**Kick-off: mecanum teaching car with a four-servo arm**

Schools and coding clubs want one kit that teaches holonomic driving and simple robotics. We will build a small radio-controlled car on four mecanum wheels with a four-servo gripper arm, and sell 500 kits a year.

**The arm**
- It lifts 20 g at full reach, and reaches at least 180 mm from its turning axis.
- It picks 20 mm cubes off the floor ahead of the car.
- It keeps the load level while it moves, since pupils will carry small open cups.
- It turns through at least 150 degrees with the load lifted.

**The car**
- At least 0.3 m/s in any direction on a smooth floor.
- At most 1.2 kg ready to run.
- With the arm folded it fits a storage tray 350 long, 180 wide and 250 mm deep.
- 7.4 V rechargeable supply, with 45 minutes of lesson use per charge. One switch must cut the battery from everything.

**It must accept**
- The schools' Uno R3 controller (68.6 x 53.3 mm, headers at 2.54 mm). A straight USB plug must go in with the car complete.
- A PlayStation 2 type gamepad receiver, 44 x 12 x 37 mm, plugged in upright.

**Use**
Dry classrooms, 5 to 35 °C. Pupils will stall the motors and run into table legs. A teacher must be able to change any broken part with hand tools; a circuit board may be changed whole.

**Cost**
Aim for a works cost of 90 euros a kit, with tooling spread over three years. Processes and suppliers are open.

# The design

**What the arm and the floor demand**

1. **Load cases.** I allow 32 g for the hand, 23 g for the forearm with its linkage, and 30 g for the main arm with its crank and rods. The payload adds 20 g. Screws and nuts take some 16 of the forearm's 23 g, so these masses must be summed from the model before release; 10 g more at the elbow adds 0.008 N m at the shoulder. For driving I take 1.2 kg, rolling drag of a tenth of the weight, and 0.5 m/s² of acceleration. That is 1.2 + 0.6 = 1.8 N, or 1.8 × 0.03 / 4 = 0.014 N m at each 60 mm wheel. Diagonally only two wheels drive, and each needs 1.8 × 0.03 / (2 × √2) = 0.019 N m.

**Keeping the shoulder within a cheap servo**

2. **Both arm servos sit on the shoulder line.** The plain alternative puts a servo in each joint. At 180 mm reach its shoulder then holds about 0.12 N m: 20 g at 180, 32 at 150, 23 at 95, a 9 g elbow servo at 70 and 30 g at 35 mm. A 9 g servo stalls at 0.15 and holds about 0.05 steadily. I therefore drive the forearm through a crank and rod, so that the main arm only lifts the weight hung on its elbow. With the main arm level, that is (75 g × 80 mm + 30 g × 40 mm) × 9.81 = 0.07 N m. The elbow servo holds about 52 g × 80 mm × 9.81 = 0.04 N m. Larger metal-geared servos would hold more, but they work against the cost aim.

3. **Links of 80 mm.** The controller keeps main arm and forearm 40 to 140 degrees apart. The wrist then reaches 2 × 80 × sin 70° = 150 mm from the axis, and the fingertips 61 more: 211 mm.

4. **Two parallelograms keep the hand level.** One rod runs from the turret to a triangle on the elbow, another from the triangle to the wrist. A wrist servo would add mass at the far end and a fifth channel.

**A turning base that spares its servo**

5. **The platform runs on the drum, not on the shaft.** At full reach the arm tips with about 0.13 N m. On the servo's 3.8 mm plastic neck, bored 2 mm, that is about 26 MPa, more than I want held for long. So the platform lies on a 60 x 65.5 x 0.8 PTFE washer on the drum's ledge, and the drum's rim centres it. Two keepers under the ledge stop it from lifting. The horn floats in a slot and only turns it. Drag is estimated at 0.025 N m, half of the steady torque.

**Picking a cube off the floor**

6. **Geared fingers.** A pinion of 11 teeth to the full circle drives a sector of 17 under the left finger, and the finger roots mesh. At steady torque each pad presses with 0.05 × 17/11 / (2 × 0.041) = 0.9 N. With friction of 0.3 two parallel pads would hold 0.56 N against a weight of 0.2 N. On a 20 mm cube each pad stands 14 degrees open, which takes 0.24 of that friction to keep the cube from slipping forward and leaves about 0.3 N. At the lowest pose the foam pads span 11 to 22.5 mm above the floor, 156 mm from the axis.

**Wheels by the thousand, arms by the hundred**

7. **Wheels: nine rollers at 45 degrees.** Each has a TPE tyre on a PP core and turns on a 1.5 mm steel pin trapped between two ABS hub halves. A year needs 4,000 hub halves and 18,000 rollers, far too many to print, so the wheel pieces are moulded. Hub lobes end 1.1 mm inside the wheel circle.

8. **Arm: printed PLA.** It has fifteen different shapes. At a rough 3,000 euros a tool, moulding them would put 30 euros on each of 1,500 kits. PLA is stiff and suits a 35 °C room. Links lie flat on the printer, so the beads run along them.

9. **Drive: 1:48 plastic gearmotors.** They give 0.02 N m steadily and 0.078 stalled, against the 0.014 to 0.019 needed. They lie lengthwise with their cans towards the middle. Each bolts to a 14 x 6 x 24 aluminium block, sawn from bar and tapped.

10. **Deck: 3 mm glass-epoxy laminate, 260 x 148, milled.** It needs no mould, only countersinking at four holes, and its holes place the drives, the arm, the drivers and the controller. Its edges are sanded, as bare glass fibres prick. Acrylic could be laser-cut for less, but it is brittle under knocks and breaks sharp. Polycarbonate is tough but bends too much. At full reach the deck carries 0.2 × 9.81 × 43 + 130 = 214 N mm at the drum's rear screw, falling to nothing at the front ones, 65 mm on. Beside the drum's window 45 mm of width is left, so polycarbonate would let the arm's lowest screw sink by 214 × 65 / (3 × 2,300 × 101) × 158 = 3.2 mm, where it has 2. The laminate, at about 20,000 N/mm², lets it sink by 0.4, and the bend between the brackets adds about 0.2. The waist clears the wheels by 2 mm.

**Fitting the boards and the USB plug**

11. **The controller stands on 15 mm standoffs behind the arm, with the expansion board on top.** On the drivers' 8 mm standoffs the USB socket's axis would lie level with the wheel's top at 60 mm, and the plug would hit the wheel. At 15 mm it lies 7 mm above.

12. **Power.** Two protected 1,500 mAh 18650 cells feed a slide switch, then a 3 A resettable fuse. A step-down board gives the servos 5 V. Two L298N bridges drive the wheels. They are cheap but lose about 1.6 V. On a full pack duty stops at 85 %, which gives (8.4 − 1.6) × 0.85 = 5.8 V to motors rated for 6. The controller raises this limit to 100 % as the pack falls to 7.4 V. Held at 85 %, the car would make 0.36 m/s diagonally unloaded, and 0.29 or less with rolling drag. Two resistors on the expansion board bring a third of the pack's voltage to input A5, which the sensor socket gives up. They aren't in the model yet, nor are the step-down converter's parts and the bridges' diodes.

13. **Each motor and servo has a fuse of its own.** The pack's fuse holds 3 A, so it would let a single stalled motor or servo get hot enough to burn a pupil. A wheel motor takes 1 A stalled, or 5.8 / (5.8 + 1) = 0.85 A through a fuse of about 1 Ω, and some 0.27 A when rolling diagonally. Its resettable fuse, on the driver board, holds 0.35 A and trips at 0.75. A servo takes 0.7 A stalled, or 5 / (7.1 + 1.5) = 0.58 A through a fuse of about 1.5 Ω, and 0.23 A at its steady torque. Its fuse, on the expansion board, holds 0.25 A and trips at 0.5. That leaves the servo 0.15 × 7.1 / 8.6 = 0.12 N m at stall.
14. **Leads.** The shoulder servo is ordered with a 300 mm lead, because its bow needs about 280 at full left turn. The other servos keep 250. The gripper's lead is tied to the forearm in two places and has slack for the floor pose.

**Making**
- Moulded: hub halves (two hands), caps, couplers, roller cores, overmoulded tyres.
- Printed: drum, platform, keepers, turret, servo plates, links, wrist, fingers, gears.
- Cut: glass-epoxy deck, aluminium blocks, extruded heat sinks, foam pads.
- Etched and soldered: driver, expansion and step-down boards.
- Bought: gearmotors, servos, controller, receiver, cells and box, PTFE washer, fasteners.

**Assembly and service**
1. Screw the standoffs to the deck, then the four drives under it.
2. Close the wheels round their rollers. Fit couplers and wheels, each held by one centre screw through its cap.
3. Fit drivers, fuse, controller, expansion board, receiver, battery box and cells. The step-down board rides on the sliding lid.
4. Build the base aside: servo, washer, platform, keepers from below, then the horn from above. Screw it down and add the turret.
5. Fit the levelling rod, main arm, shoulder pin and crank. Push in both centred servos and clamp them.
6. Add forearm, triangle, rods and gripper. Plug in and tie the leads.
7. To charge, switch off, slide the lid and lay it behind the tail with its board still wired.

**Check against the brief**

Every open point below holds up its release. Three tests come first, because they guard against burns and cuts: the shoulder servo's heating, the fuses on a stalled motor or servo, and the deck against table legs.

| Target | Verdict |
|---|---|
| 20 g at full reach | Met for short lifts: 0.066 N m against 0.12 at stall behind the servo's fuse. It exceeds the steady 0.05, so the controller parks the arm upright, unasked, once it has been held out for 10 s. Heating, and whether the fuse holds that long at 0.31 A, are to be tested and may shorten the time |
| Reach 180 mm | Met: 211 |
| 20 mm cube from the floor | To be tested: the pads reach the cube, but each stands 14 degrees off its faces, so the grip has little to spare |
| Load stays level | Met by the parallelograms, to about 1.5 degrees at full reach: 0.4 / 62 from the platform's lift and 0.25 / 28 + 0.2 / 20 from the play in the pivots. Folded back, the play counts for more |
| Turn 150 degrees | Met: 180 |
| 0.3 m/s | Met straight ahead and sideways, but not shown diagonally: at 7.4 V about 0.6 unloaded straight ahead or sideways, and 0.36 / 0.85 = 0.42 diagonally, where rolling drag and the motors' fuses leave 0.42 × (1 − 0.013 / 0.064) = 0.33. At the 7 V that the controller wants, 0.42 × 5.4 / 5.8 × (1 − 0.013 / 0.060) = 0.31 is left on a guessed drag, so it is to be tested under load with a low pack. If it falls short, bridges that lose less must replace the L298N |
| 1.2 kg | Estimated 0.85 to 0.95; to be weighed |
| Tray 350 x 180 x 250 | Met: 287 x 159 x 212, arm folded back |
| 7.4 V, 45 minutes | Voltage met; 1.5 Ah allows 2 A on average, to be tested. The controller's input wants 7 V, so the last part of a charge may not be usable |
| One switch | Met for the battery, which feeds everything through it; the switch's rating isn't known and must cover the 5 A of a full stall. A plugged-in USB lead still feeds the controller |
| Controller, USB plug, receiver | Met, for USB plugs with a body up to 13 mm high (67 − 6.5 = 60.5, over the wheel's top at 60); thicker ones may touch the wheel |
| 5 to 35 °C, dry | Met by the materials (PLA softens first, at about 55 °C), if the car stays out of hot sun; how hot the heat sinks get is to be tested |
| Stalls and knocks | Not met yet for motors that stall in the cold on a low pack; the rest is to be tested. A stalled motor or servo should trip its own fuse: 0.85 A against 0.75, and 0.58 against 0.5. How soon it does, whether it still does at 5 °C, where it needs about a tenth more current and a pack at 7 V gives a motor only 5.4 / 6.8 = 0.79 A, whether it holds in a warm room beside the heat sinks, and how hot a motor gets that stalls at part duty and takes less, decide whether these sizes stand. For the motors in the cold on a low pack they don't: tripping takes 0.75 × 1.1 = 0.83 A, more than the 0.79, and a smaller fuse wouldn't hold the 0.27 A of rolling. So the driver board needs a current cut-off, which isn't in the model yet. With everything stalled the pack gives about 5 A until those fuses trip. If the shoulder's fuse trips in a lift, the arm sinks. If the gripper's trips, the load drops: told to shut on a cube, that servo stalls, so how far past the cube's faces the controller may close it is to be tested too. The laminate deck is much tougher than acrylic, but has yet to meet a table leg |
| Hand-tool repair | Met with screws, nuts, plugs, new cable ties and tape, if spare motors come with their leads soldered on, spare battery boxes with their leads and fuse, and spare platforms and cranks with their inserts; boards change whole |
| 90 euros | Not costed; served by small plastic-geared drives, L298N bridges and a printed arm without moulds, while the milled laminate deck and the eight small fuses add to it. At 3,000 euros a tool the eight moulds alone take 24,000 / 1,500 = 16; the rest must be priced before release |

There are three more weak spots, and the first two stay open. The lowest screw clears the floor by only 2 mm in the picking pose, of which the deck's flex takes 0.6 and the platform's lift 0.4 × 84 / 62 = 0.5. One degree of slack in the shoulder servo takes 80 × sin 1° = 1.4, so the lowest pose must be raised by about 2 mm. The main arm nearly touches the levelling rod at its rear limit, which must come in from 50 to 48 degrees; the tray has room for that. The threads in the triangle are short, so lock nuts hold those joints.

design.py (build123d, millimetres) builds the pieces and their assembly, and ends with product, the parts list, where each made piece names the folder of its shop programs. Its other words: bodies: what moves as one, the first standing still; joins: how the copies of a body hold; joints: a tree, each at 0 in the pose drawn; loops: pins that close a linkage; couples: gears, screws, belts and cables; rolls: how it runs on the floor; cables: drawn only; order: each copy with the way it comes from, and how far; show: about six seconds of the product at work; along: threaded on before the wire is fixed; yearly: how many are made in a year; spec: the ratings, loads, sizes and flows of such a product; drives: what moves each axis; tools: tool points with their payload. Part 1 of 4:

FILE: design.py
"""Mecanum kit car with a printed four-servo arm. x runs from nose to tail; the car's left side is -y."""

import math
from functools import cache

from build123d import *


YAW = 5  # turret, to the left
LEAN = 49.5  # main arm, back from upright
RISE = 19  # forearm, above level
OPENING = 7  # each finger, from shut

# Deck
DECK_LENGTH, DECK_WIDTH, DECK_T = 260, 148, 3
DECK_Z = 42  # underside; the upper motor nuts turn clear of it
DECK_TOP = DECK_Z + DECK_T
WING_X, WAIST = 94, 47.5  # the wheels stand in notches between the wings, 2 clear of the edge
DECK_SHOULDER, DECK_CHEEK = (124, 42), (111, 63)  # the rounded ends run through these
TAB_X, TAB_Y, TAB_ROOT = 18, 72, (30, 57)
DECK_SLOTS = [((120, -24), (120, 24), 3), ((116, 35), (99.5, 63), 3)]
DECK_HOLES = [(109, 58.5), (117.5, 44.5), (98.5, 51), (11, 66)]  # spare holes for sensors, in each quarter
NOSE_SLOT, NOSE_HOLE = ((105, 47), (112.5, 52), 3), (125.5, 6.5)  # at the nose, a short slot crosses each slanted one
WIRE_HOLE, WIRE_HOLE_Y = 9, 54
DRUM_WINDOW, DRIVER_WINDOW, WINDOW_CORNER = 50, 28, 4  # under the drum and the boards
CONTROLLER_WINDOW, BOX_WINDOW = (24, 40), (24, 36)

# Clearance and pilot holes
M2_HOLE, M3_HOLE = 2.4, 3.4
BRACKET_HOLE = 3.1  # close on its M3 screw: two of them set a drive square to the deck
PIVOT_PILOT, PIVOT_HOLE = 3.4, 4.05  # a pivot's M4 screw forms its own thread in the piece that holds it, and is fast there; only the drilled eye has play
CAP_THREAD = 20  # ISO 4762 M4: a longer screw than 25 has this much thread, and a plain shank under its head
PILOT = 1.6  # for tapping screws 2.0
INSERTS = {2: (3, 3), 3: (4, 4)}  # heat-set; thread: hole, length
SUNK_HEAD = 6.72  # ISO 10642 M3
SIDE_PLAY = 0.2  # on each side of the eye that turns on a pivot
BOSS_R = 4.4  # the printed bosses that stand beside an eye
EDGE_BREAK = 0.6  # on the arm's links and the turret's cheeks
LEAD_IN = 0.4

# Mecanum wheel; its axle is z and its outer face +z
WHEEL_R, WHEEL_W, WHEELBASE, TRACK = 30, 30, 118, 129
ROLLERS, ROLLER_SKEW = 9, 45
ROLLER_R, ROLLER_END_R, ROLLER_L = 5.7, 4.1, 26
ROLLER_ORBIT = WHEEL_R - ROLLER_R
CORE_L, CORE_R, CORE_END_R, CORE_BORE = 26.4, 2.5, 1.9, 1.7
ROLLER_PIN_D, ROLLER_PIN_L = 1.5, 30
ROLLER_SEAT = CORE_L / 2 + 0.15
ROLLER_ROOM = [(2, 6.3), (ROLLER_SEAT, 4.55)]  # along the roller, radius
HUB_PARTING = 6.5
LOBE_TIP = WHEEL_R - 1.1  # stays off the floor when a roller has taken up its play and its tyre gives
HUB_ROWS = [(HUB_PARTING, 24.5, LOBE_TIP), (8.7, 24.3, LOBE_TIP - 0.1), (11, 23.8, 28.5), (13, 22.8, 27.4), (14.3, 21.3, 24.5), (WHEEL_W / 2, 19.3, 19.6)]  # height, valley, lobe
LOBE = [(12, 0), (15.5, 0.5), (19.5, 0.92), (24.5, 1), (29.5, 0.8), (36, 0.35), (44, 0.06)]  # degrees past a roller's middle, share of the lobe's height
HUB_TUBE, HUB_BORE = 16.5, 15.2
HUB_GROOVE = [(16.8, 13.2), (20.1, 13), (22.9, 10.2), (23.2, HUB_PARTING - 0.5)]
HUB_RECESS, HUB_BEVEL, HUB_WEB = 14.8, (2.4, 0.8), 2  # the bevel round the cap: width, depth
OUTER_FLOOR, INNER_FLOOR = 7.5, 8.5
HUB_SCREWS, HUB_SCREW_R, HUB_SCREW_SEAT = 5, 11.2, 7.7
HUB_BOSS, HUB_SPIGOT, HUB_SPIGOT_H = 3, 1.9, 1
HEX_AF, HEX_FLOOR = 7, 1.5
COUPLER_R, COUPLER_L = 4.3, 8.2
CAP_R, CAP_H, CAP_WALL, CAP_WINDOWS = 14.6, 7.2, 1.5, 5
CAP_WINDOW = [(5.4, -1.3), (9.4, -2.6), (9.4, 2.6), (5.4, 1.3)]
CAP_FRAME = [(2.6, -1.5), (10, -4.5), (11.6, -2.3), (11.6, 2.3), (10, 4.5), (2.6, 1.5)]
CAP_SEAT, CAP_RIB, CAP_RIB_ANGLE = 2.5, 1.2, 20
DRAFT = 1

# TT gearmotor 1:48; its shaft is z and its motor lies at -x
TT_W, TT_T, TT_NOSE, TT_BACK, TT_NECK, TT_END = 22.5, 18.8, 11.3, 26.3, 36, 52
TT_SHAFT, TT_FLATS, TT_OUT, TT_SCREW_HOLE = 5.4, 3.7, 9, 1.7
TT_HOLE_X, TT_HOLE_PITCH, TT_LUG, TT_PEG = 20.5, 17.5, 14.3, 11
CAN_R, CAN_FLATS, STRAP_W = 10.1, 15.1, 10
MOTOR_Y = 27.7  # the side that lies on the bracket
BRACKET_W, BRACKET_T, BRACKET_H, BRACKET_PITCH = 14, 6, 24, 8

# Micro servo; its shaft is z, the ears' underside z = 0, the lead at +x
SERVO_L, SERVO_W, SERVO_UP, SERVO_DOWN, SERVO_AXIS = 22.8, 12.2, 6.8, 15.9, 6.1
SERVO_MID = SERVO_AXIS - SERVO_L / 2
EAR_SPAN, EAR_T, EAR_PITCH, EAR_HOLE, EAR_SLIT = 32.3, 2.5, 27.8, 2, 1
EAR_HOLES = [(SERVO_MID + way * EAR_PITCH / 2, 0) for way in (1, -1)]
COLLAR_R, COLLAR_TOP = 5.8, 10.8
SPLINE_R, SPLINE_TEETH, SPLINE_TOP = 2.4, 21, 13.8
OUTPUT_NECK, OUTPUT_FOOT = 1.9, 1.2  # the shaft's foot lies under the lid, which keeps it in the case
SERVO_WINDOW = (SERVO_L + 0.5, SERVO_W + 0.5)
LEAD_Z = 2 - SERVO_DOWN
CASE_SCREWS, CASE_SCREW_HEAD, CASE_SCREW_SEAT = [(SERVO_MID + way * 9.4, -way * 4.1) for way in (1, -1)], (2.4, 0.8), 0.9
HORN_LOW, HORN_TOP, HORN_T, HORN_HUB = 11.3, 15, 1.5, 3.6
HORN_REACH, DOUBLE_HORN_REACH, SHORT_HORN_REACH, HORN_SCREW = 18, 16, 9, 13.5
POCKET_PLAY = 0.12

# Drum and platform
J1_X = -81
DRUM_R, DRUM_WALL, DRUM_H, DRUM_FLOOR = 35, 2, 30.6, 1.2
FLANGE_T, FLANGE_R, FLANGE_COVE = 4, 40.5, 5
LOBE_R, LOBE_AT, LOBE_BLEND = 19, 33, 25
FLANGE_SCREW_R, FLANGE_SCREW_SEAT, FLANGE_ANGLES = 43.3, 2, (0, 120, 240)
LEAD_ANGLE = 45  # the turret servo's lead leaves to the right rear
LEAD_SLOT, LEAD_WAY, CRADLE_WALL = (6, 8), (2.5, 5), 2
PLATFORM_R, PLATFORM_T = 36.5, 4.6
# The turret's bearing: the platform lies on a PTFE washer on a ledge in the drum, and the drum's rim runs in a groove under it. A keeper at its front and one at its back
# reach under the ledge and take the arm's tipping. The servo's horn floats in a slot through the platform, so the shaft carries neither weight nor pull
THRUST_ID, THRUST_OD, THRUST_T = 60, 65.5, 0.8
LEDGE_R, LEDGE_LAND = THRUST_ID / 2, 1
RIM_H, RIM_PLAY = 2.4, 0.25
KEEPERS, KEEPER_ARC, KEEPER_T, KEEPER_PLAY = (0, 180), 36, 5, 0.4  # the play is the platform's lift
KEEPER_INNER, KEEPER_SCREW_R, KEEPER_NECK, KEEPER_TIP = 23.5, 26.3, 29.4, 32
KEEPER_PEG, KEEPER_PEG_ANGLE, KEEPER_HOLE = (2.8, 2), 12, (INSERTS[2][0], 3.6)  # diameter, length
KEEPER_SLOT = 3.8  # length of the slot for a keeper's second peg
FLOOR_WINDOW_R, FLOOR_WINDOW_ARC = 22, 54  # the keepers go in from below
HORN_FLOAT = 0.7  # of the horn's arms over the platform's underside; its screw's head has 0.8 under the turret
PLATFORM_Z = DECK_TOP + DRUM_H + THRUST_T
J1_EARS = PLATFORM_Z + HORN_FLOAT + HORN_T - HORN_TOP
LIP_W, LIP_H, LIP_FOOT, LIP_TOP = 30, 5, 4.5, 2

# Turret
TURRET_Z = PLATFORM_Z + PLATFORM_T
TURRET_X, TURRET_Y, TURRET_FLOOR = 18, 26.5, 5.6
CHEEK_T, CHEEK_H, CHEEK_CORNER = 4.5, 42, (7, 8.5)
SHOULDER_H = 30
SHOULDER_Z = TURRET_Z + SHOULDER_H
PILLAR_Y, PILLAR_R, PILLAR_FOOT, PILLAR_BLEND = 4.8, 6, 17, 1.5
PILLAR_WINDOW = [(-12, TURRET_FLOOR), (12, TURRET_FLOOR), (12, 7.5), (4.5, 21), (0, 24.5), (-4.5, 21), (-12, 7.5)]
LUG_KNEE, LUG_NECK = (40.5, 37), (30, 41.5)
TURRET_SCREW_Y, TURRET_SCREW_SEAT = 13, 4
PLATE_SIZE, PLATE_T, PLATE_SCREW_X = (26, 33.5), 2.5, 9.7
PLATE_SQUEEZE, PLATE_PEG = 0.2, (1.9, 2)  # the screws draw the plate so far onto the servo's ears, and its peg stands in the lower ear's hole
NUT_POCKET = (4.1, 1.2)  # across flats, depth
SHOULDER_PIN_D, SHOULDER_PIN_L = 4, 26
SERVO_Y = TURRET_Y + EAR_T
HORN_Y = SERVO_Y - HORN_TOP  # floor of the horn pockets

# Links; each is drawn about its own pivot
LINK, TAIL = 80, 35
REAR_EYE, FRONT_EYE = (35, 17), (-10, 17.5)
MAIN_ROOT_R, MAIN_TIP_R = 7, 6
LEG_GAP, FORK_GAP, RAIL_Y = 5.1, 4.4, 8.2
MAIN_RIGHT, MAIN_LEFT = HORN_Y + HORN_T, -10
SLOT_Y, PRONG_Y = (8.4, 13.4), 16.4  # the triangle's slot, and the prong beyond it
MAIN_RIGHT_EDGE = [(MAIN_RIGHT, 19), (RAIL_Y, 35), (RAIL_Y, 58), (PRONG_Y, 70)]  # across, along
SLOT_FLOOR, SLOT_RELIEF = [(SLOT_Y[0], 66), (10.4, 66), (SLOT_Y[1], 70)], 3.6  # relieved at the back, for the triangle's arch when the arm lies forward
ELBOW_SEAT = 1 - RAIL_Y
MAIN_LEFT_EDGE = [(-RAIL_Y, 20), (MAIN_LEFT, 13)]
RUNGS, RUNG_T = (11, 30, 45, 60), 3.2
FORE_T, FORE_ROOT_R, FORE_TIP_R, FORE_EYE_R, TAIL_R = 6.8, 7, 5, 7, 5.35
FORE_POCKET, FORE_RIM, TAIL_SEAT = 1.8, 1.8, -0.8
FORK_BOSS = FORK_GAP - FORE_T / 2 - SIDE_PLAY
ROD_T, ROD_BASE, ROD_W, ROD_RIB, EYE_R, ROD_NECK = 4.5, 3, 6.6, 2.6, 5.7, 14
TAIL_BOSS = 2
DRIVE_ROD_Y = -FORE_T / 2 - TAIL_BOSS - SIDE_PLAY
CRANK_Y = DRIVE_ROD_Y - ROD_T - SIDE_PLAY
CRANK_HUB_R, CRANK_HUB_T, CRANK_T, CRANK_SLOPE = 7.5, 7.4, 3.6, (17, 28)
CRANK_EYE_T = 8  # two diameters of thread for its screw
TRIANGLE_Y, TRIANGLE_LUG_Y = (8.7, 13.1), (4.7, 8.1)
TRIANGLE_HUB_R, TRIANGLE_STEP = 6.3, [(-6.3, 1), (-0.5, 23)]
TRIANGLE_ARCH = [(6.3, 0), (17, 9), (REAR_EYE[0], REAR_EYE[1] - EYE_R)]
TRIANGLE_RIB, TRIANGLE_BEVEL = 3, 3
LEVEL_ROD_Y = TRIANGLE_Y[1] + SIDE_PLAY
LUG_Y = LEVEL_ROD_Y + ROD_T + SIDE_PLAY
UPPER_ROD_Y = TRIANGLE_LUG_Y[1] + SIDE_PLAY
TIES = (-65, 20)  # along the forearm, from the elbow
TIE_W, TIE_T, TIE_BULGE, TIE_HEAD = 2.5, 0.9, 1.6, (4.2, 4.4, 3)
TIE_NOTCH = 0.6  # keeps the rear tie out of the main arm's fork

# Wrist and gripper, from the wrist's pivot
WRIST_Y, WRIST_R, WRIST_BOSS_Y, WRIST_HEEL = TRIANGLE_LUG_Y[1], 6, -0.5, 8.8
PALM_TOP, PALM_T = -11.6, 5
PALM = [(WRIST_HEEL, WRIST_Y), (-4, WRIST_Y), (-9, 15), (-34, 15), (-40, 10.5), (-41, 6.5), (-44.5, 4)]
WRIST_BLEND = 2.5
EAR_BOLT_SEAT, SQUARE_NUT = 1.8, (4, 4, 1.2)  # the servo's case keeps the nut from turning
GEAR_MODULE, PINION_TEETH, SECTOR_TEETH, FINGER_TEETH, BACKLASH = 1.5, 11, 17, 13, 0.15
FINGER_X, FINGER_Y = -14, GEAR_MODULE * FINGER_TEETH / 2
GEAR_SPAN = GEAR_MODULE * (PINION_TEETH + SECTOR_TEETH) / 2
PINION_X = FINGER_X - math.sqrt(GEAR_SPAN**2 - FINGER_Y**2)
MESH_ANGLE = math.degrees(math.asin(FINGER_Y / GEAR_SPAN))
FINGER_T, FINGER_L, TIP_L, TIP_H, TIP_BLEND = 3, 47, 11.5, 8.6, 2.5
FINGER_Z = PALM_TOP - PALM_T - SIDE_PLAY - FINGER_T
FINGER_PLAY = 0.1  # over each finger's nut
PAD_T, PAD_SIZE, PAD_CORNER = 2, 11.5, 0.6
TIP_FACE = PAD_T - FINGER_Y
FINGER_EDGE = [(0, 7), (-25, 4.5), (-37, -2), (-FINGER_L, -4.5), (-FINGER_L, TIP_FACE), (TIP_L - FINGER_L, TIP_FACE), (-28, -2.5), (0, -3)]
GRIP_EARS = PALM_TOP + EAR_T
GEAR_T, SECTOR_NECK = 4, 1.2  # the fingers pass over the gears' teeth by the neck's height
GEAR_Z = FINGER_Z - SECTOR_NECK - GEAR_T
KEY_SIZE, KEY_PLAY = 7, 0.1

# Boards; each is drawn about its middle
BOARD_T, STANDOFF_H, STANDOFF_AF, PITCH, TERMINAL_PITCH = 1.6, 8, 5.5, 2.54, 5
PIN_GRIP = 0.02  # of a socket on its pin
PIN_SIDE, PIN_TAIL, PIN_POST, STRIP_H, SOCKET_H, PLUG_H = 0.64, 2.8, 6, PITCH, 8.5, 14
XH_PITCH, XH_SIZE, XH_OFFSET, XH_WALL, XH_FLOOR, XH_PLUG_H = 2.5, (7.4, 5.75, 7), -0.525, 0.7, 2, 7.8  # JST XH, shrouded and keyed
XH_KEY, XH_KEY_PITCH = 0.8, 3.6
TERMINAL_D, TERMINAL_H, TERMINAL_WIRE_Z = 7.6, 10, 3.5
BOARD_Z = DECK_TOP + STANDOFF_H
BOARD_HOLE = 3.2
DRIVER_SIZE, DRIVER_PITCH, DRIVER_AT = 43, 37, (-3.5, 27)
SINK_X, SINK_FRONT, SINK_BACK, SINK_W, SINK_H, SINK_BASE, SINK_FIN, SINK_FINS = 9, 3.5, 12, 23.4, 25, 3, 1.1, 5
BRIDGE_BACK, BRIDGE_TAB, BRIDGE_HOLE_Z = 9.58, 1.6, 19.2  # Multiwatt 15
UNO_SIZE, STACK_AT = (53.34, 68.58), (52.3, -5.5)  # Arduino Uno R3
UNO_HOLES = [(-24.13, 20.32), (-19.05, -31.75), (8.89, -31.75), (24.13, 19.05)]
UNO_STRIPS = [(10, 24.13, 4.064), (8, 24.13, -20.32), (8, -24.13, -2.54), (6, -24.13, -22.86)]  # ways, x, y
USB_AT, USB_SIZE, JACK_AT, JACK_SIZE, JACK_AXIS = (11.4, 32.6), (12, 16, 10.9), (-19, 29.8), (9, 13.5, 11), 6.5
CONTROLLER_STANDOFF_H = 15  # 7 higher than the drivers, so that a USB plug passes over the rear right wheel
CONTROLLER_Z = DECK_TOP + CONTROLLER_STANDOFF_H
SHIELD_SIZE = (54, 71)
SHIELD_Z = CONTROLLER_Z + BOARD_T + SOCKET_H + STRIP_H
RECEIVER_SIZE, RECEIVER_NOSE, RECEIVER_SOCKET = (44, 12, 37), (38, 7.4, 11), (41, 11.4, 13)  # PlayStation 2 controller port
RECEIVER_GAP, RECEIVER_PITCH, RECEIVER_SEAM = 2, 4, -3
BOX_SIZE, BOX_X, BOX_WALL, BOX_TAPE, BOX_TAPE_Y = (43, 88, 21), 103.5, 1.2, (30, 20, 1), 30
CELL_R, CELL_L, CELL_X, CELL_START = 9.2, 68, 9.8, -28  # 18650 with its protection board
SWITCH_AT, SWITCH_TRAVEL, SWITCH_DEPTH = (11, 9.5), 3, 4
SWITCH_FOOT = (9, 6, 2)
BUCK_SIZE, BUCK_TAPE, BUCK_TAPE_Y = (36, 70), (34, 10, 3), 23
FUSE_D, FUSE_L, FUSE_X = 4.5, 18, 42  # on the deck under the controller
DISPLAY_SIZE = (22.5, 14, 7.2)
BOX_Z = DECK_TOP + BOX_TAPE[2]
BUCK_Z = BOX_Z + BOX_SIZE[2] + BUCK_TAPE[2]
DRIVER_POSTS = [(DRIVER_AT[0] + a * DRIVER_PITCH / 2, sy * DRIVER_AT[1] + b * DRIVER_PITCH / 2) for sy in (-1, 1) for a in (-1, 1) for b in (-1, 1)]
CONTROLLER_POSTS = [(STACK_AT[0] + x, STACK_AT[1] + y) for x, y in UNO_HOLES]

# What stands on each board as a piece of its own: reference: piece, x, y, angle
DRIVER_PARTS = {
    "U1": ("Bridge chip", SINK_X - BRIDGE_BACK, 0, -90),
    "J1": ("Supply terminal", -17.6, 6.5, -90),
    "J2": ("Terminal", -7.5, -17.6, 0),
    "J3": ("Terminal", -7.5, 17.6, 180),
    "J4": ("Signal header", -19, -8, 90),
    "F1": ("Motor fuse", 2.5, -17.6, 0),
    "F2": ("Motor fuse", 2.5, 17.6, 0),
}
SHIELD_PARTS = {
    "J1": ("Terminal", -1, -31.5, 0),
    "J2": ("Receiver socket", -5.3, 1.5, 90),
    "J3": ("Sensor socket", -19.5, 28.5, 0),
    "J4": ("Signal header", 10, 6.5, 90),
    "J5": ("Signal header", 10, 18.2, 90),
    "J6": ("Supply header", 16.5, 16, 90),
    **{f"J{7 + k}": ("Servo header", 12.2, -30 + 3.7 * k, 0) for k in range(4)},
    **{f"F{1 + k}": ("Servo fuse", 19.2, -30 + 3.7 * k, 0) for k in range(4)},
    **{f"J{11 + k}": (f"Pin strip {ways} way", x, y, 90) for k, (ways, x, y) in enumerate(UNO_STRIPS)},
}
BUCK_PARTS = {"J1": ("Terminal", 0, 31, 180), "J2": ("Terminal", 0, -31, 0), "U4": ("Voltmeter display", -9, 10, 90)}


def polar(r, angle, about=(0, 0)):
    return about[0] + r * math.cos(math.radians(angle)), about[1] + r * math.sin(math.radians(angle))


def side(y):
    """An upright plane at y, with x to the right and z up."""
    return Plane((0, y, 0), x_dir=(1, 0, 0), z_dir=(0, -1, 0))


def level(z):
    return Plane.XY.offset(z)


RIGHT = (0, 1, 0)
ON = (Align.CENTER, Align.CENTER, Align.MIN)


def outline(*points):
    """A polygon through the points, whichever way round they run."""
    area = sum(a[0] * b[1] - b[0] * a[1] for a, b in zip(points, points[1:] + points[:1]))
    with BuildSketch() as sketch:
        Polygon(*(points if area > 0 else points[::-1]), align=None)
    return sketch.sketch


def lever(a, ra, b, rb):
    """Two eyes and the tangents between them."""
    way = math.degrees(math.atan2(b[1] - a[1], b[0] - a[0]))
    spread = math.degrees(math.acos((ra - rb) / math.dist(a, b)))
    with BuildSketch() as sketch:
        with BuildLine():
            Line(polar(ra, way - spread, a), polar(rb, way - spread, b))
            ThreePointArc(polar(rb, way - spread, b), polar(rb, way, b), polar(rb, way + spread, b))
            Line(polar(rb, way + spread, b), polar(ra, way + spread, a))
            ThreePointArc(polar(ra, way + spread, a), polar(ra, way + 180, a), polar(ra, way - spread, a))
        make_face()
    return sketch.sketch


def gear(teeth, kept, first):
    """Involute teeth at 20 degrees: those numbered in kept, with tooth 0 at the angle first."""
    pitch = GEAR_MODULE * teeth / 2
    base, tip, root = pitch * math.cos(math.radians(20)), pitch + 0.9 * GEAR_MODULE, pitch - 1.25 * GEAR_MODULE
    involute = lambda r: math.tan(math.acos(base / r)) - math.acos(base / r)
    half = lambda r: math.degrees((math.pi * GEAR_MODULE / 2 - BACKLASH) / (2 * pitch) + involute(pitch) - involute(r))
    with BuildSketch() as tooth:
        with BuildLine():
            for way in (1, -1):
                ThreePointArc(*[polar(r, way * half(r)) for r in (base, pitch, tip)])
                Polyline(polar(base, way * half(base)), polar(root - 0.5, way * half(base)), (0, 0))
            Line(polar(tip, half(tip)), polar(tip, -half(tip)))
        make_face()
    with BuildSketch() as wheel:
        Circle(root)
        for k in kept:
            add(tooth.sketch, rotation=first + k * 360 / teeth)
    return wheel.sketch


def facing(pivot, y, way):
    """On a pivot at y, with z pointing right (way 1) or left."""
    return Plane((pivot[0], y, pivot[1]), x_dir=(1, 0, 0), z_dir=(0, way, 0))


def pivot_bore(pivot, d, way, *mouths):
    """A pivot's hole along y. Its screw or pin comes from the right (way 1) or the left, and finds a lead-in at each mouth."""
    with BuildPart() as bore:
        with Locations(facing(pivot, 0, way)):
            Cylinder(d / 2, 2 * SERVO_Y)
        with Locations(*[facing(pivot, y, -way) for y in mouths]):
            Cone(d / 2 + LEAD_IN, d / 2, LEAD_IN, align=ON)
    return bore.part


def fork_bosses(pivot):
    """Inside a fork, on each side of the forearm; their cones lead it in."""
    with BuildPart() as bosses:
        with Locations(*[facing(pivot, way * FORK_GAP, -way) for way in (1, -1)]):
            Cone(BOSS_R + FORK_BOSS, BOSS_R, FORK_BOSS, align=ON)
    return bosses.part


def horn_outline(reach, play=0.0, arms=1):
    with BuildSketch() as sketch:
        with PolarLocations(0, arms):
            add(lever((0, 0), 2.8 + play, (reach - 2, 0), 2 + play))
        Circle(HORN_HUB + play)
    return sketch.sketch


# Chassis


def deck_screws():
    """Where the brackets' screws pass through the deck."""
    return [(sx * (WHEELBASE / 2 - TT_HOLE_X) + way * BRACKET_PITCH / 2, sy * (MOTOR_Y - BRACKET_T / 2)) for sx, sy in CORNERS for way in (-1, 1)]


CORNERS = [(-1, -1), (-1, 1), (1, -1), (1, 1)]
FLANGE_SCREWS = [polar(FLANGE_SCREW_R, angle, (J1_X, 0)) for angle in FLANGE_ANGLES]


def deck_plan():
    with BuildSketch() as plan:
        with BuildLine():
            Polyline((0, TAB_Y), (TAB_X, TAB_Y), (TAB_X, TAB_ROOT[1]), (TAB_ROOT[0], WAIST), (WING_X, WAIST), (WING_X, DECK_WIDTH / 2))
            ThreePointArc((WING_X, DECK_WIDTH / 2), DECK_CHEEK, DECK_SHOULDER)
            TangentArc((DECK_LENGTH / 2, 0), DECK_SHOULDER, tangent=(0, 1))
            mirror(about=Plane.XZ)
            mirror(about=Plane.YZ)
        make_face()
        fillet(plan.vertices().filter_by(lambda v: TAB_X - 1 < abs(v.X) < WING_X + 1), 1.5)
        for sx, sy in CORNERS:
            for a, b, width in DECK_SLOTS + [NOSE_SLOT] * (sx < 0):
                with Locations((sx * (a[0] + b[0]) / 2, sy * (a[1] + b[1]) / 2)):
                    SlotCenterToCenter(math.dist(a, b), width, math.degrees(math.atan2(sy * (b[1] - a[1]), sx * (b[0] - a[0]))), mode=Mode.SUBTRACT)
        with Locations(*[(sx * x, sy * y) for sx, sy in CORNERS for x, y in DECK_HOLES + [NOSE_HOLE] * (sx < 0)], *FLANGE_SCREWS, *DRIVER_POSTS, *CONTROLLER_POSTS):
            Circle(M3_HOLE / 2, mode=Mode.SUBTRACT)
        with Locations(*deck_screws()):
            Circle(BRACKET_HOLE / 2, mode=Mode.SUBTRACT)
        with Locations((0, WIRE_HOLE_Y), (0, -WIRE_HOLE_Y)):
            Circle(WIRE_HOLE / 2, mode=Mode.SUBTRACT)
        with Locations((J1_X, 0)):
            Circle(DRUM_WINDOW / 2, mode=Mode.SUBTRACT)
        with Locations(DRIVER_AT, (DRIVER_AT[0], -DRIVER_AT[1])):
            RectangleRounded(DRIVER_WINDOW, DRIVER_WINDOW, WINDOW_CORNER, mode=Mode.SUBTRACT)
        with Locations((WHEELBASE / 2, 0)):
            RectangleRounded(*CONTROLLER_WINDOW, WINDOW_CORNER, mode=Mode.SUBTRACT)
        with Locations((BOX_X, 0)):
            RectangleRounded(*BOX_WINDOW, WINDOW_CORNER, mode=Mode.SUBTRACT)
    return plan.sketch


def make_deck():
    with BuildPart() as deck:
        extrude(deck_plan(), amount=DECK_T, dir=(0, 0, 1))
        with Locations(*[Location((x, y, 0), (180, 0, 0)) for x, y in CONTROLLER_POSTS]):
            CounterSinkHole(M3_HOLE / 2, SUNK_HEAD / 2, counter_sink_angle=90)  # flush over the rear motors
    return deck.part


BRACKET_HOLES = [WHEEL_R - DECK_Z + way * TT_HOLE_PITCH / 2 for way in (1, -1)]
BRACKET_BORE, BRACKET_THREAD, BRACKET_DRILL = 3.2, 7, 9


def make_motor_bracket():
    with BuildPart() as bracket:
        with BuildSketch():
            Rectangle(BRACKET_W, BRACKET_T)
        extrude(amount=-BRACKET_H)
        with Locations(*[Location((0, 0, z), (90, 0, 0)) for z in BRACKET_HOLES]):
            Cylinder(BRACKET_BORE / 2, BRACKET_T, mode=Mode.SUBTRACT)
        with GridLocations(BRACKET_PITCH, 0, 2, 1):
            Hole(1.25, BRACKET_DRILL)
            Hole(1.5, BRACKET_THREAD)
    return bracket.part


# Mecanum wheel. hand 1: seen from outside, a roller's outer end lies anticlockwise of its middle


def roller_frame(hand, k=0):
    """Roller k's middle, with z along its pin and x pointing away from the axle."""
    return Rot(0, 0, k * 360 / ROLLERS) * Pos(ROLLER_ORBIT, 0, 0) * Rot(-hand * ROLLER_SKEW, 0, 0)


@cache
def hub_skin():
    """The lobed face of a hub half, as one solid."""
    with BuildPart() as skin:
        for z, valley, lobe in HUB_ROWS:
            with BuildSketch(level(z)):
                with BuildLine():
                    points = [polar(valley + share * (lobe - valley), angle + k * 360 / ROLLERS) for k in range(ROLLERS) for angle, share in LOBE]
                    Spline(*points, periodic=True)
                make_face()
        loft()
    return skin.part


@cache
def hub_hollows():
    """What is open towards the middle of the wheel: the groove, and for each roller its room and its pin's slot."""
    frame, slot_r, pin_end = Plane(roller_frame(1)), ROLLER_PIN_D / 2 + 0.06, ROLLER_PIN_L / 2 + 0.1
    with BuildPart() as pocket:
        for along, r in ROLLER_ROOM:
            with BuildSketch(frame.offset(along)):
                with BuildLine():
                    ThreePointArc(polar(r, -5), polar(r, -90), polar(r, -175))
                    Polyline(polar(r, -5), (r + 0.55, 6), (-r - 0.55, 6), polar(r, -175))
                make_face()
        loft()
        corner = lambda along, up: ((along - up) / math.sqrt(2), (along + up) / math.sqrt(2))
        with BuildSketch(Plane.YZ.offset(ROLLER_ORBIT)):
            add(outline(corner(ROLLER_SEAT - 1, slot_r), corner(pin_end, slot_r), corner(pin_end, -slot_r), corner(pin_end - 2.6, -slot_r - 2.7)))
        extrude(amount=slot_r, both=True)
    with BuildPart() as hollows:
        with BuildSketch(Plane.XZ):
            add(outline((HUB_TUBE + 0.15, HUB_PARTING - 0.5), *HUB_GROOVE))
        revolve()
        with PolarLocations(0, ROLLERS):
            add(pocket.part)
    return hollows.part


def cone(r, z0, z1):
    """A drafted round, of radius r at z0 and narrower at z1."""
    slim = r - abs(z1 - z0) * math.tan(math.radians(DRAFT))
    return Pos(0, 0, min(z0, z1)) * Solid.make_cone(*((r, slim) if z1 > z0 else (slim, r)), abs(z1 - z0))


@cache
def hub_recess(inner):
    """What is open towards the half's own face."""
    floor = INNER_FLOOR if inner else OUTER_FLOOR
    with BuildPart() as recess:
        with BuildSketch(Plane.XZ):
            top = WHEEL_W / 2
            add(outline((0, floor), (HUB_RECESS - 0.1, floor), (HUB_RECESS + 0.05, top - HUB_BEVEL[1]), (HUB_RECESS + 2 * HUB_BEVEL[0], top + HUB_BEVEL[1]), (0, top + HUB_BEVEL[1])))
        revolve()
        add(cone(M2_HOLE / 2 + 0.12, floor + 0.1, 0))
        if inner:
            with BuildSketch(level(floor + 0.1)):
                RegularPolygon(HEX_AF / 2 + 0.1, 6, major_radius=False)
            extrude(amount=HEX_FLOOR - floor - 0.1, taper=DRAFT / 2)
            with PolarLocations(HUB_SCREW_R, HUB_SCREWS):
                add(cone(2.35, floor + 0.1, HUB_SCREW_SEAT))
                add(cone(M2_HOLE / 2 + 0.12, floor, HUB_SPIGOT_H + 0.2))
    return recess.part


@cache
def hub_barrel(inner):
    """The tube, web and bosses under the lobed face"""
    floor = INNER_FLOOR if inner else OUTER_FLOOR
    web = floor - HUB_WEB
    with BuildPart() as barrel:
        with BuildSketch(Plane.XZ):
            add(outline((HUB_BORE, 0), (HUB_TUBE, 0), (HUB_TUBE + 0.16, HUB_PARTING), (0, HUB_PARTING), (0, web - 0.01), (HUB_BORE - 0.12, web - 0.01)))
        revolve()
        add(cone(5.6 if inner else HUB_BOSS, web, 0))
        with PolarLocations(HUB_SCREW_R, HUB_SCREWS):
            add(cone(HUB_BOSS if inner else HUB_BOSS - 0.5, web, 0))
            if inner:
                add(cone(HUB_SPIGOT + 0.08, 0, HUB_SPIGOT_H + 0.2), mode=Mode.SUBTRACT)
            else:
                add(cone(HUB_SPIGOT, 0, -HUB_SPIGOT_H))
                add(cone(PILOT / 2 + 0.04, -HUB_SPIGOT_H, HUB_PARTING - 0.4), mode=Mode.SUBTRACT)
    return barrel.part


@cache
def hub_half(inner):
    with BuildPart() as hub:
        add(hub_skin())
        add(hub_hollows(), mode=Mode.SUBTRACT)
        add(hub_barrel(inner))
        add(hub_recess(inner), mode=Mode.SUBTRACT)
    return hub.part


def make_outer_hub_left_hand():
    return hub_half(inner=False)


def make_outer_hub_right_hand():
    return mirror(hub_half(inner=False), about=Plane.XZ)


def make_inner_hub_left_hand():
    return hub_half(inner=True)


def make_inner_hub_right_hand():
    return mirror(hub_half(inner=True), about=Plane.XZ)


def core_radius(z):
    return CORE_R - (CORE_R - CORE_END_R) * abs(z) / (CORE_L / 2)


def make_roller_core():
    end, mouth = CORE_L / 2, CORE_BORE / 2 + 0.12
    with BuildPart() as core:
        with BuildSketch(Plane.XZ):  # thickest in the middle, which keys the tyre
            add(outline((CORE_BORE / 2, 0), (mouth, -end), (CORE_END_R, -end), (CORE_R, 0), (CORE_END_R, end), (mouth, end)))
        revolve()
    return core.part


def make_roller_tyre():
    end = ROLLER_L / 2
    with BuildPart() as tyre:
        with BuildSketch(Plane.XZ):
            with BuildLine():
                ThreePointArc((ROLLER_END_R, -end), (ROLLER_R, 0), (ROLLER_END_R, end))
                Polyline((ROLLER_END_R, end), *[(core_radius(z), z) for z in (end, 0, -end)], (ROLLER_END_R, -end))
            make_face()
        revolve()
    return tyre.part


def make_hub_cap():
    with BuildPart() as cap:
        with BuildSketch(Plane.XZ):
            inside = CAP_R - CAP_WALL
            add(outline((0, 0), (CAP_R, 0), (CAP_R - 0.12, CAP_H - 0.4), (CAP_R - 0.5, CAP_H), (inside - 0.1, CAP_H), (inside - 0.6, CAP_WALL), (0, CAP_WALL)))
        revolve()
        for k in range(CAP_WINDOWS):
            with BuildSketch(level(CAP_WALL)):
                add(outline(*CAP_FRAME), rotation=k * 360 / CAP_WINDOWS)
            extrude(amount=CAP_H - CAP_WALL - 1.4, taper=2 * DRAFT)
            with BuildSketch(level(CAP_WALL)):
                for way in (1, -1):
                    with PolarLocations(CAP_R - 2.9, 1, k * 360 / CAP_WINDOWS + way * CAP_RIB_ANGLE):
                        Rectangle(4, CAP_RIB + 0.2)
            extrude(amount=CAP_H - CAP_WALL - 0.8, taper=DRAFT)
        add(cone(3.9, CAP_WALL, CAP_H - 2))
        for k in range(CAP_WINDOWS):
            with BuildSketch():
                add(outline(*CAP_WINDOW), rotation=k * 360 / CAP_WINDOWS)
            extrude(amount=CAP_H, taper=-3 * DRAFT, mode=Mode.SUBTRACT)
        add(cone(2.4, CAP_H, CAP_SEAT), mode=Mode.SUBTRACT)
        add(cone(M2_HOLE / 2 + 0.05, CAP_SEAT, 0), mode=Mode.SUBTRACT)
    return cap.part


def shaft_section(play=0.0):
    """The TT motor's shaft: 5.4 across with two flats."""
    with BuildSketch() as section:
        Circle(TT_SHAFT / 2 + play)
        Rectangle(TT_FLATS + 2 * play, 2 * TT_SHAFT, mode=Mode.INTERSECT)
    return section.sketch


COUPLER_HEX = INNER_FLOOR - HEX_FLOOR - 0.2
COUPLER_BORE = COUPLER_L + INNER_FLOOR - (TRACK / 2 - MOTOR_Y - TT_T - TT_OUT)


def make_coupler():
    with BuildPart() as coupler:
        add(cone(COUPLER_R, 0, -COUPLER_L))
        with BuildSketch():
            RegularPolygon(HEX_AF / 2 + 0.03, 6, major_radius=False)
        extrude(amount=COUPLER_HEX, taper=DRAFT / 2)
        chamfer(coupler.faces().sort_by(Axis.Z)[-1].edges(), LEAD_IN)
        for z, play in ((-COUPLER_L, 0.13), (COUPLER_BORE - COUPLER_L, 0.06)):
            with BuildSketch(level(z)):
                add(shaft_section(play))
        loft(mode=Mode.SUBTRACT)
        add(cone(M2_HOLE / 2 + 0.12, COUPLER_HEX, COUPLER_BORE - COUPLER_L), mode=Mode.SUBTRACT)
    return coupler.part


# Arm


def make_drum():
    with BuildPart() as drum:
        with BuildSketch() as flange:
            Circle(FLANGE_R)
            with PolarLocations(LOBE_AT, len(FLANGE_ANGLES)):
                Circle(LOBE_R)
            fillet(flange.vertices(), LOBE_BLEND)
        extrude(amount=FLANGE_T)
        fillet(drum.faces().sort_by(Axis.Z)[-1].edges(), 1)
        with BuildSketch(Plane.XZ) as wall:
            add(outline((0, 0), (DRUM_R + FLANGE_COVE, 0), (DRUM_R + FLANGE_COVE, FLANGE_T - 1), (DRUM_R, FLANGE_T - 1), (DRUM_R, DRUM_H), (0, DRUM_H)))
            with Locations((DRUM_R, FLANGE_T)):
                Rectangle(2 * FLANGE_COVE - 1, 2 * FLANGE_COVE - 1, align=Align.CENTER)
            with Locations((DRUM_R + FLANGE_COVE - 0.5, FLANGE_T + FLANGE_COVE - 0.5)):
                Circle(FLANGE_COVE - 0.5, mode=Mode.SUBTRACT)
            Rectangle(2 * DRUM_R + 20, DRUM_H, align=(Align.MIN, Align.MIN), mode=Mode.INTERSECT)
        revolve()
        bore, corbel, rim = DRUM_R - DRUM_WALL, DRUM_H - LEDGE_LAND, DRUM_H + RIM_H
        with Locations((0, 0, DRUM_FLOOR)):
            Cylinder(bore, DRUM_H, align=ON, mode=Mode.SUBTRACT)
        with BuildSketch(*[Plane.XZ.rotated((0, 0, angle - FLOOR_WINDOW_ARC / 2)) for angle in KEEPERS]):  # windows in the floor
            add(outline((FLOOR_WINDOW_R, 0), (bore, 0), (bore, DRUM_FLOOR), (FLOOR_WINDOW_R, DRUM_FLOOR)))
        revolve(revolution_arc=FLOOR_WINDOW_ARC, mode=Mode.SUBTRACT)
        with BuildSketch(Plane.XZ):  # the ledge on its corbel, and the rim
            add(outline((bore, corbel - bore + LEDGE_R), (LEDGE_R, corbel), (LEDGE_R, DRUM_H), (bore, DRUM_H)))
            add(outline((bore, DRUM_H), (bore, rim - LEAD_IN), (bore + LEAD_IN, rim), (DRUM_R - LEAD_IN, rim), (DRUM_R, rim - LEAD_IN), (DRUM_R, DRUM_H)))
        revolve()
        seat, ears = Plane.XY.rotated((0, 0, LEAD_ANGLE)), J1_EARS - DECK_TOP
        with BuildSketch(seat):  # a cradle under the servo's ears; the servo slides in from its open side
            with Locations((SERVO_MID, -CRADLE_WALL / 2)):
                RectangleRounded(EAR_SPAN + 4, SERVO_WINDOW[1] + CRADLE_WALL, 1.5)
            with Locations((SERVO_MID, 0)):
                Rectangle(*SERVO_WINDOW, mode=Mode.SUBTRACT)
        extrude(amount=ears)
        with Locations(seat.offset(ears)):
            with Locations(*EAR_HOLES):
                Hole(PILOT / 2, 6)
        with BuildSketch(Plane((0, 0, DRUM_FLOOR), x_dir=seat.y_dir, z_dir=seat.x_dir)):  # way for the lead, open to the same side
            back, high = LEAD_WAY
            add(outline((-back, 0), (SERVO_W, 0), (SERVO_W, high + back + SERVO_W), (-back, high)))
        extrude(amount=DRUM_R / 2, mode=Mode.SUBTRACT)
        with BuildSketch(Plane((0, 0, FLANGE_T + 1 + LEAD_SLOT[1] / 2), x_dir=seat.y_dir, z_dir=seat.x_dir).offset(DRUM_R - 5)):
            RectangleRounded(*LEAD_SLOT, 1.5)
        extrude(amount=10, mode=Mode.SUBTRACT)
        with Locations((0, 0, FLANGE_T + 1)):
            with PolarLocations(FLANGE_SCREW_R, len(FLANGE_ANGLES)):
                CounterBoreHole(M3_HOLE / 2, 3.05, FLANGE_T + 1 - FLANGE_SCREW_SEAT)
    return drum.part


def make_platform():
    with BuildPart() as platform:
        Cylinder(PLATFORM_R, PLATFORM_T, align=ON)
        chamfer(platform.edges().filter_by(GeomType.CIRCLE).sort_by(Axis.Z)[-1], 1)
        with BuildSketch(side(0)):  # lips that locate the turret
            for way in (1, -1):
                add(outline(*[(way * (TURRET_X + 0.15 + x), PLATFORM_T + z) for x, z in ((0, 0), (LIP_FOOT, 0), (LIP_TOP + 0.6, 1.6), (LIP_TOP, LIP_H), (LEAD_IN, LIP_H), (0, LIP_H - 1))]))
        extrude(amount=LIP_W / 2, both=True)
        with BuildSketch(Plane.XZ):  # groove for the drum's rim; its pointed roof needs no support
            middle, half, high = DRUM_R - DRUM_WALL / 2, DRUM_WALL / 2 + RIM_PLAY, RIM_H - THRUST_T
            add(outline((middle - half, 0), (middle + half, 0), (middle + half, high), (middle, high + half), (middle - half, high)))
        revolve(mode=Mode.SUBTRACT)
        extrude(horn_outline(DOUBLE_HORN_REACH, POCKET_PLAY, arms=2), amount=PLATFORM_T, mode=Mode.SUBTRACT)  # the horn drops in from above
        chamfer(platform.edges().filter_by(lambda e: abs(e.center().Z - PLATFORM_T) < 0.01 and e.center().length < TURRET_X), LEAD_IN)
        with Locations((0, 0, PLATFORM_T)):
            with GridLocations(0, 2 * TURRET_SCREW_Y, 1, 2):
                Hole(INSERTS[3][0] / 2)
        with Locations(*[Location((*polar(KEEPER_SCREW_R, angle + k * KEEPER_PEG_ANGLE), 0), (180, 0, 0)) for angle in KEEPERS for k in (-1, 0)]):
            Hole(KEEPER_HOLE[0] / 2, KEEPER_HOLE[1])  # for each keeper's insert and its first peg
        with BuildSketch():  # the second peg stands in a slot that points at the first
            with Locations(*[Location(polar(KEEPER_SCREW_R, angle + KEEPER_PEG_ANGLE), angle + 90) for angle in KEEPERS]):
                SlotOverall(KEEPER_SLOT, KEEPER_HOLE[0])
        extrude(amount=KEEPER_HOLE[1], mode=Mode.SUBTRACT)
    return platform.part


def make_keeper():
    """Drawn about the turret's axis, under the platform. Its cone runs under the corbel of the drum's ledge"""
    slope = lambda r: (r, LEDGE_R - r - THRUST_T - LEDGE_LAND - KEEPER_PLAY)
    with BuildPart() as keeper:
        with BuildSketch(Plane.XZ.rotated((0, 0, -KEEPER_ARC / 2))):
            add(outline((KEEPER_INNER, 0), (KEEPER_NECK, 0), slope(KEEPER_NECK), slope(KEEPER_TIP), (KEEPER_TIP, -KEEPER_T), (KEEPER_INNER, -KEEPER_T)))
        revolve(revolution_arc=KEEPER_ARC)
        with Locations((KEEPER_SCREW_R, 0)):
            Hole(M2_HOLE / 2)
        with Locations(*[polar(KEEPER_SCREW_R, way * KEEPER_PEG_ANGLE) for way in (1, -1)]):
            Cylinder(KEEPER_PEG[0] / 2, KEEPER_PEG[1], align=ON)
        chamfer(keeper.edges().group_by(Axis.Z)[-1], LEAD_IN)
    return keeper.part


LUG_EYE = (REAR_EYE[0], SHOULDER_H + REAR_EYE[1])
SERVO_H = SHOULDER_H + SERVO_MID  # middle of the cheek servos, above the turret's foot


def make_turret():
    with BuildPart() as turret:
        with BuildSketch():
            RectangleRounded(2 * TURRET_X, 2 * TURRET_Y, 3)
        extrude(amount=CHEEK_H)
        with BuildSketch(side(0)):
            knee = CHEEK_H - CHEEK_CORNER[1]
            add(outline(*[(way * x, z) for way in (1, -1) for x, z in ((TURRET_X + 1, 0), (TURRET_X + 1, knee - 1.2), (TURRET_X - CHEEK_CORNER[0], CHEEK_H))[::way]]))
        extrude(amount=TURRET_Y, both=True, mode=Mode.INTERSECT)
        with BuildSketch(Plane.YZ):
            with Locations((0, TURRET_FLOOR + CHEEK_H)):
                RectangleRounded(2 * (TURRET_Y - CHEEK_T), 2 * CHEEK_H, 5)
        extrude(amount=TURRET_X, both=True, mode=Mode.SUBTRACT)
        chamfer(turret.edges().filter_by(lambda e: e.center().Z > TURRET_FLOOR - 0.1 and abs(e.center().Y) < TURRET_Y - CHEEK_T + 0.1 and (abs(e.center().X) > 1 or e.center().Z > knee)), EDGE_BREAK)
        with BuildSketch(side(0)):  # A-frame that carries the shoulder pin
            add(outline((-PILLAR_FOOT, TURRET_FLOOR), (PILLAR_FOOT, TURRET_FLOOR), polar(PILLAR_R, 23, (0, SHOULDER_H)), polar(PILLAR_R, 157, (0, SHOULDER_H))))
            with Locations((0, SHOULDER_H)):
                Circle(PILLAR_R)
            add(outline(*PILLAR_WINDOW), mode=Mode.SUBTRACT)
        extrude(amount=PILLAR_Y, both=True)
        fillet(turret.edges().filter_by(Axis.X).filter_by(lambda e: abs(e.center().Z - TURRET_FLOOR) < 0.01 and abs(abs(e.center().Y) - PILLAR_Y) < 0.01), PILLAR_BLEND)
        with BuildSketch(side(TURRET_Y - CHEEK_T)):  # lug for the levelling rod
            add(outline((TURRET_X - 4, 0.5), (TURRET_X - 1, 5), LUG_KNEE, (LUG_EYE[0] + EYE_R, LUG_EYE[1]), (LUG_EYE[0] - EYE_R, LUG_EYE[1]), LUG_NECK, (TURRET_X - 4, knee - 2)))
            with Locations(LUG_EYE):
                Circle(EYE_R)
        extrude(amount=CHEEK_T, dir=RIGHT)
        with Locations(side(TURRET_Y - CHEEK_T)):
            with Locations(LUG_EYE):
                Cone(EYE_R - 0.1, 3.6, TURRET_Y - CHEEK_T - LUG_Y, align=ON)
        with BuildSketch(side(0)):
            with Locations((0, SERVO_H)):
                Rectangle(*SERVO_WINDOW[::-1])
                with GridLocations(2 * PLATE_SCREW_X, 0, 2, 1):
                    Circle(M2_HOLE / 2)
        openings = extrude(amount=TURRET_Y, both=True, mode=Mode.PRIVATE)
        add(openings - Solid.make_box(99, 2 * PILLAR_Y + 2, 99, Plane((-50, -PILLAR_Y - 1, 0))), mode=Mode.SUBTRACT)
        with BuildSketch(*[facing((0, SERVO_H), way * (TURRET_Y - CHEEK_T), way) for way in (1, -1)]):  # pockets for the plates' nuts
            with GridLocations(2 * PLATE_SCREW_X, 0, 2, 1):
                RegularPolygon(NUT_POCKET[0] / 2, 6, major_radius=False, rotation=30)
        extrude(amount=NUT_POCKET[1], mode=Mode.SUBTRACT)
        add(pivot_bore((0, SHOULDER_H), PIVOT_HOLE, -1, -PILLAR_Y), mode=Mode.SUBTRACT)
        add(pivot_bore(LUG_EYE, PIVOT_PILOT, -1, LUG_Y), mode=Mode.SUBTRACT)
        with Locations((0, 0, TURRET_FLOOR)):
            with GridLocations(0, 2 * TURRET_SCREW_Y, 1, 2):
                CounterBoreHole(M3_HOLE / 2, 3.1, TURRET_FLOOR - TURRET_SCREW_SEAT)
    return turret.part


def make_servo_plate():
    with BuildPart() as plate:
        with BuildSketch():
            RectangleRounded(*PLATE_SIZE, 6)
        extrude(amount=PLATE_T)
        chamfer(plate.faces().sort_by(Axis.Z)[-1].edges(), 0.6)
        with BuildSketch():  # feet beside the ears, which limit the squeeze
            with GridLocations(2 * PLATE_SCREW_X, 0, 2, 1):
                Circle(2.4)
        extrude(amount=PLATE_SQUEEZE - EAR_T)
        with Locations(Location((0, -EAR_PITCH / 2, 0), (180, 0, 0))):
            Cylinder(PLATE_PEG[0] / 2, PLATE_PEG[1], align=ON)
        chamfer(plate.edges().filter_by(GeomType.CIRCLE).filter_by(lambda e: abs(e.center().Z + PLATE_PEG[1]) < 0.01), 0.3)
        with BuildSketch():
            Rectangle(*SERVO_WINDOW[::-1])
            with Locations((0, SERVO_WINDOW[0] / 2)):
                Rectangle(5, 4.4)  # the lead passes here as the plate goes on
            with GridLocations(2 * PLATE_SCREW_X, 0, 2, 1):
                Circle(M2_HOLE / 2)
        extrude(amount=PLATE_T + EAR_T, both=True, mode=Mode.SUBTRACT)
    return plate.part


MAIN_TAPER = math.degrees(math.asin((MAIN_ROOT_R - MAIN_TIP_R) / LINK))

def make_main_arm():
    """Its back lies flat at x = MAIN_ROOT_R, so the line between its pivots leans by MAIN_TAPER."""
    elbow, along = polar(LINK, 90 - MAIN_TAPER), 90 - MAIN_TAPER
    top, low = LINK + MAIN_TIP_R + 1, -MAIN_ROOT_R - 1
    with BuildPart() as arm:
        with BuildSketch(Plane.YZ) as ladder:
            add(outline((MAIN_LEFT, low), (MAIN_RIGHT, low), *MAIN_RIGHT_EDGE, (PRONG_Y, top), (-RAIL_Y, top), *MAIN_LEFT_EDGE))
            fillet(ladder.vertices().filter_by(lambda v: 0 < v.Y < LINK), 6)
            with Locations((0, RUNGS[0])):
                RectangleRounded(2 * LEG_GAP, 30, 1.5, align=(Align.CENTER, Align.MAX), mode=Mode.SUBTRACT)
            for below, above in zip(RUNGS, (*RUNGS[1:], top + 9)):
                with Locations((0, below + RUNG_T)):
                    RectangleRounded(2 * FORK_GAP, above - below - RUNG_T, 1.2, align=(Align.CENTER, Align.MIN), mode=Mode.SUBTRACT)
            add(outline((SLOT_Y[0], top), *SLOT_FLOOR, (SLOT_Y[1], top)), mode=Mode.SUBTRACT)
        extrude(amount=MAIN_ROOT_R + 1, both=True)
        with BuildSketch(side(0)):
            add(lever((0, 0), MAIN_ROOT_R, elbow, MAIN_TIP_R))
        extrude(amount=PRONG_Y + 1, both=True, mode=Mode.INTERSECT)
        front = arm.faces().filter_by(lambda f: f.geom_type == GeomType.PLANE and f.normal_at().X < -0.9)[0]
        chamfer([edge for window in front.inner_wires() for edge in window.edges()], EDGE_BREAK)
        with BuildSketch(side(SLOT_Y[0])):
            floor = SLOT_FLOOR[-1][1]
            add(outline((MAIN_ROOT_R - SLOT_RELIEF, floor), (MAIN_ROOT_R, floor), (MAIN_ROOT_R, floor - SLOT_RELIEF)))
        extrude(amount=SLOT_Y[1] - SLOT_Y[0], dir=RIGHT, mode=Mode.SUBTRACT)
        add(fork_bosses(elbow))
        with Locations(facing(elbow, ELBOW_SEAT, -1)):  # seat of the screw's head
            Cylinder(3.7, RAIL_Y, align=ON, mode=Mode.SUBTRACT)
        add(pivot_bore(elbow, PIVOT_PILOT, -1, FORK_GAP - FORK_BOSS, SLOT_Y[1]), mode=Mode.SUBTRACT)
        with Locations(facing(elbow, ELBOW_SEAT, -1)):  # the left cheek takes the screw's plain shank; its thread holds in the other two
            CounterSinkHole(PIVOT_HOLE / 2, PIVOT_HOLE / 2 + LEAD_IN, -ELBOW_SEAT, 90)
        add(pivot_bore((0, 0), PIVOT_HOLE, -1, MAIN_LEFT, LEG_GAP), mode=Mode.SUBTRACT)
        with BuildSketch(side(0)):  # the top rung is bevelled for the forearm's swing
            for way in (1, -1):
                add(outline(*[(elbow[0] + way * x, RUNGS[-1] + RUNG_T + z) for x, z in ((4, 0.5), (7, -2.5), (7, 0.5))]))
        extrude(amount=FORK_GAP - 0.01, both=True, mode=Mode.SUBTRACT)
        with BuildSketch(side(HORN_Y)):
            add(horn_outline(HORN_REACH, POCKET_PLAY), rotation=along)
        extrude(amount=HORN_T, dir=RIGHT, mode=Mode.SUBTRACT)
        with BuildSketch(side(HORN_Y)):
            with Locations(polar(HORN_SCREW, along)):
                Circle(PILOT / 2)
        extrude(amount=6.5, mode=Mode.SUBTRACT)
    return arm.part


def make_crank():
    with BuildPart() as crank:
        with BuildSketch(side(CRANK_Y)):
            add(lever((0, 0), CRANK_HUB_R, (TAIL, 0), EYE_R))
            with Locations((HORN_SCREW, 0)):
                Circle(INSERTS[2][0] / 2, mode=Mode.SUBTRACT)
        extrude(amount=CRANK_HUB_T)
        with BuildSketch():
            hub, eye = CRANK_Y - CRANK_HUB_T, CRANK_Y - CRANK_T
            add(outline((CRANK_SLOPE[0], hub), (CRANK_SLOPE[1], eye), (2 * TAIL, eye), (2 * TAIL, hub)))
        extrude(amount=CRANK_HUB_R, both=True, mode=Mode.SUBTRACT)
        with Locations(facing((TAIL, 0), CRANK_Y - CRANK_T, -1)):
            Cone(EYE_R - 0.2, BOSS_R, CRANK_EYE_T - CRANK_T, align=ON)
        add(pivot_bore((0, 0), PIVOT_HOLE, 1, CRANK_Y), mode=Mode.SUBTRACT)
        add(pivot_bore((TAIL, 0), PIVOT_PILOT, 1, CRANK_Y), mode=Mode.SUBTRACT)
        with BuildSketch(side(-HORN_Y)):
            add(horn_outline(HORN_REACH, POCKET_PLAY))
        extrude(amount=CRANK_HUB_T, mode=Mode.SUBTRACT)
        with BuildSketch(side(-HORN_Y - HORN_T)):  # room for the head of the horn's screw
            with Locations((HORN_SCREW, 0)):
                Circle(2.6)
        extrude(amount=CRANK_HUB_T, mode=Mode.SUBTRACT)
    return crank.part


def fore_depth(x):
    """Half the forearm's depth, x ahead of the elbow or behind it."""
    return TAIL_R if x > 0 else FORE_ROOT_R + (FORE_ROOT_R - FORE_TIP_R) * x / LINK


def make_forearm():
    with BuildPart() as forearm:
        with BuildSketch(side(0)) as plan:
            add(lever((0, 0), FORE_ROOT_R, (-LINK, 0), FORE_TIP_R))
            Rectangle(TAIL, 2 * TAIL_R, align=(Align.MIN, Align.CENTER))
            with Locations((TAIL, 0)):
                Circle(FORE_EYE_R)
            fillet(plan.vertices().filter_by(lambda v: 2 < v.X < TAIL), 8)
        extrude(amount=FORE_T / 2, both=True)
        chamfer(forearm.faces().filter_by(Axis.Y).edges(), EDGE_BREAK)
        with Locations((TIES[1], 0, TAIL_R), (TIES[1], 0, -TAIL_R)):
            Box(TIE_W + 0.5, FORE_T, 2 * TIE_NOTCH, mode=Mode.SUBTRACT)
        with Locations(facing((TAIL, 0), -FORE_T / 2, -1)):
            Cone(FORE_EYE_R - EDGE_BREAK - 0.1, BOSS_R + 0.5, TAIL_BOSS, align=ON)
        for y in (FORE_T / 2, FORE_POCKET - FORE_T / 2):
            with BuildSketch(side(y)) as pockets:
                for a, b in ((-LINK + 8, -8), (9, TAIL - 8)):
                    add(outline(*[(x, way * (fore_depth(x) - FORE_RIM)) for x, way in ((a, 1), (a, -1), (b, -1), (b, 1))]))
                fillet(pockets.vertices(), 2)
            extrude(amount=FORE_POCKET, mode=Mode.SUBTRACT)
        with BuildSketch(side(TAIL_SEAT)):
            with Locations((TAIL, 0)):
                Circle(4.3)
        extrude(amount=FORE_T, dir=RIGHT, mode=Mode.SUBTRACT)
        add(pivot_bore((TAIL, 0), PIVOT_PILOT, 1, TAIL_SEAT), mode=Mode.SUBTRACT)
        for x in (0, -LINK):
            add(pivot_bore((x, 0), PIVOT_HOLE, -1, -FORE_T / 2), mode=Mode.SUBTRACT)
    return forearm.part


def make_rod():
    with BuildPart() as rod:
        with BuildSketch():
            Rectangle(LINK, ROD_W, align=(Align.MIN, Align.CENTER))
            add(lever((0, 0), EYE_R, (ROD_NECK, 0), ROD_W / 2 - 0.1))
            add(lever((LINK, 0), EYE_R, (LINK - ROD_NECK, 0), ROD_W / 2 - 0.1))
        extrude(amount=ROD_BASE)
        chamfer(rod.faces().sort_by(Axis.Z)[0].edges(), EDGE_BREAK)
        with BuildSketch(level(ROD_BASE)) as rib:
            Rectangle(LINK, ROD_RIB, align=(Align.MIN, Align.CENTER))
            with Locations((0, 0), (LINK, 0)):
                Circle(EYE_R)
            fillet(rib.vertices().filter_by(lambda v: abs(v.Y) > 1), 9)
        extrude(amount=ROD_T - ROD_BASE)
        chamfer(rod.faces().sort_by(Axis.Z)[-1].edges(), EDGE_BREAK)
        with Locations(*[Location((x, 0, 0), (180, 0, 0)) for x in (0, LINK)]):  # the screws enter from the flat side
            CounterSinkHole(PIVOT_HOLE / 2, PIVOT_HOLE / 2 + LEAD_IN, counter_sink_angle=90)
    return rod.part
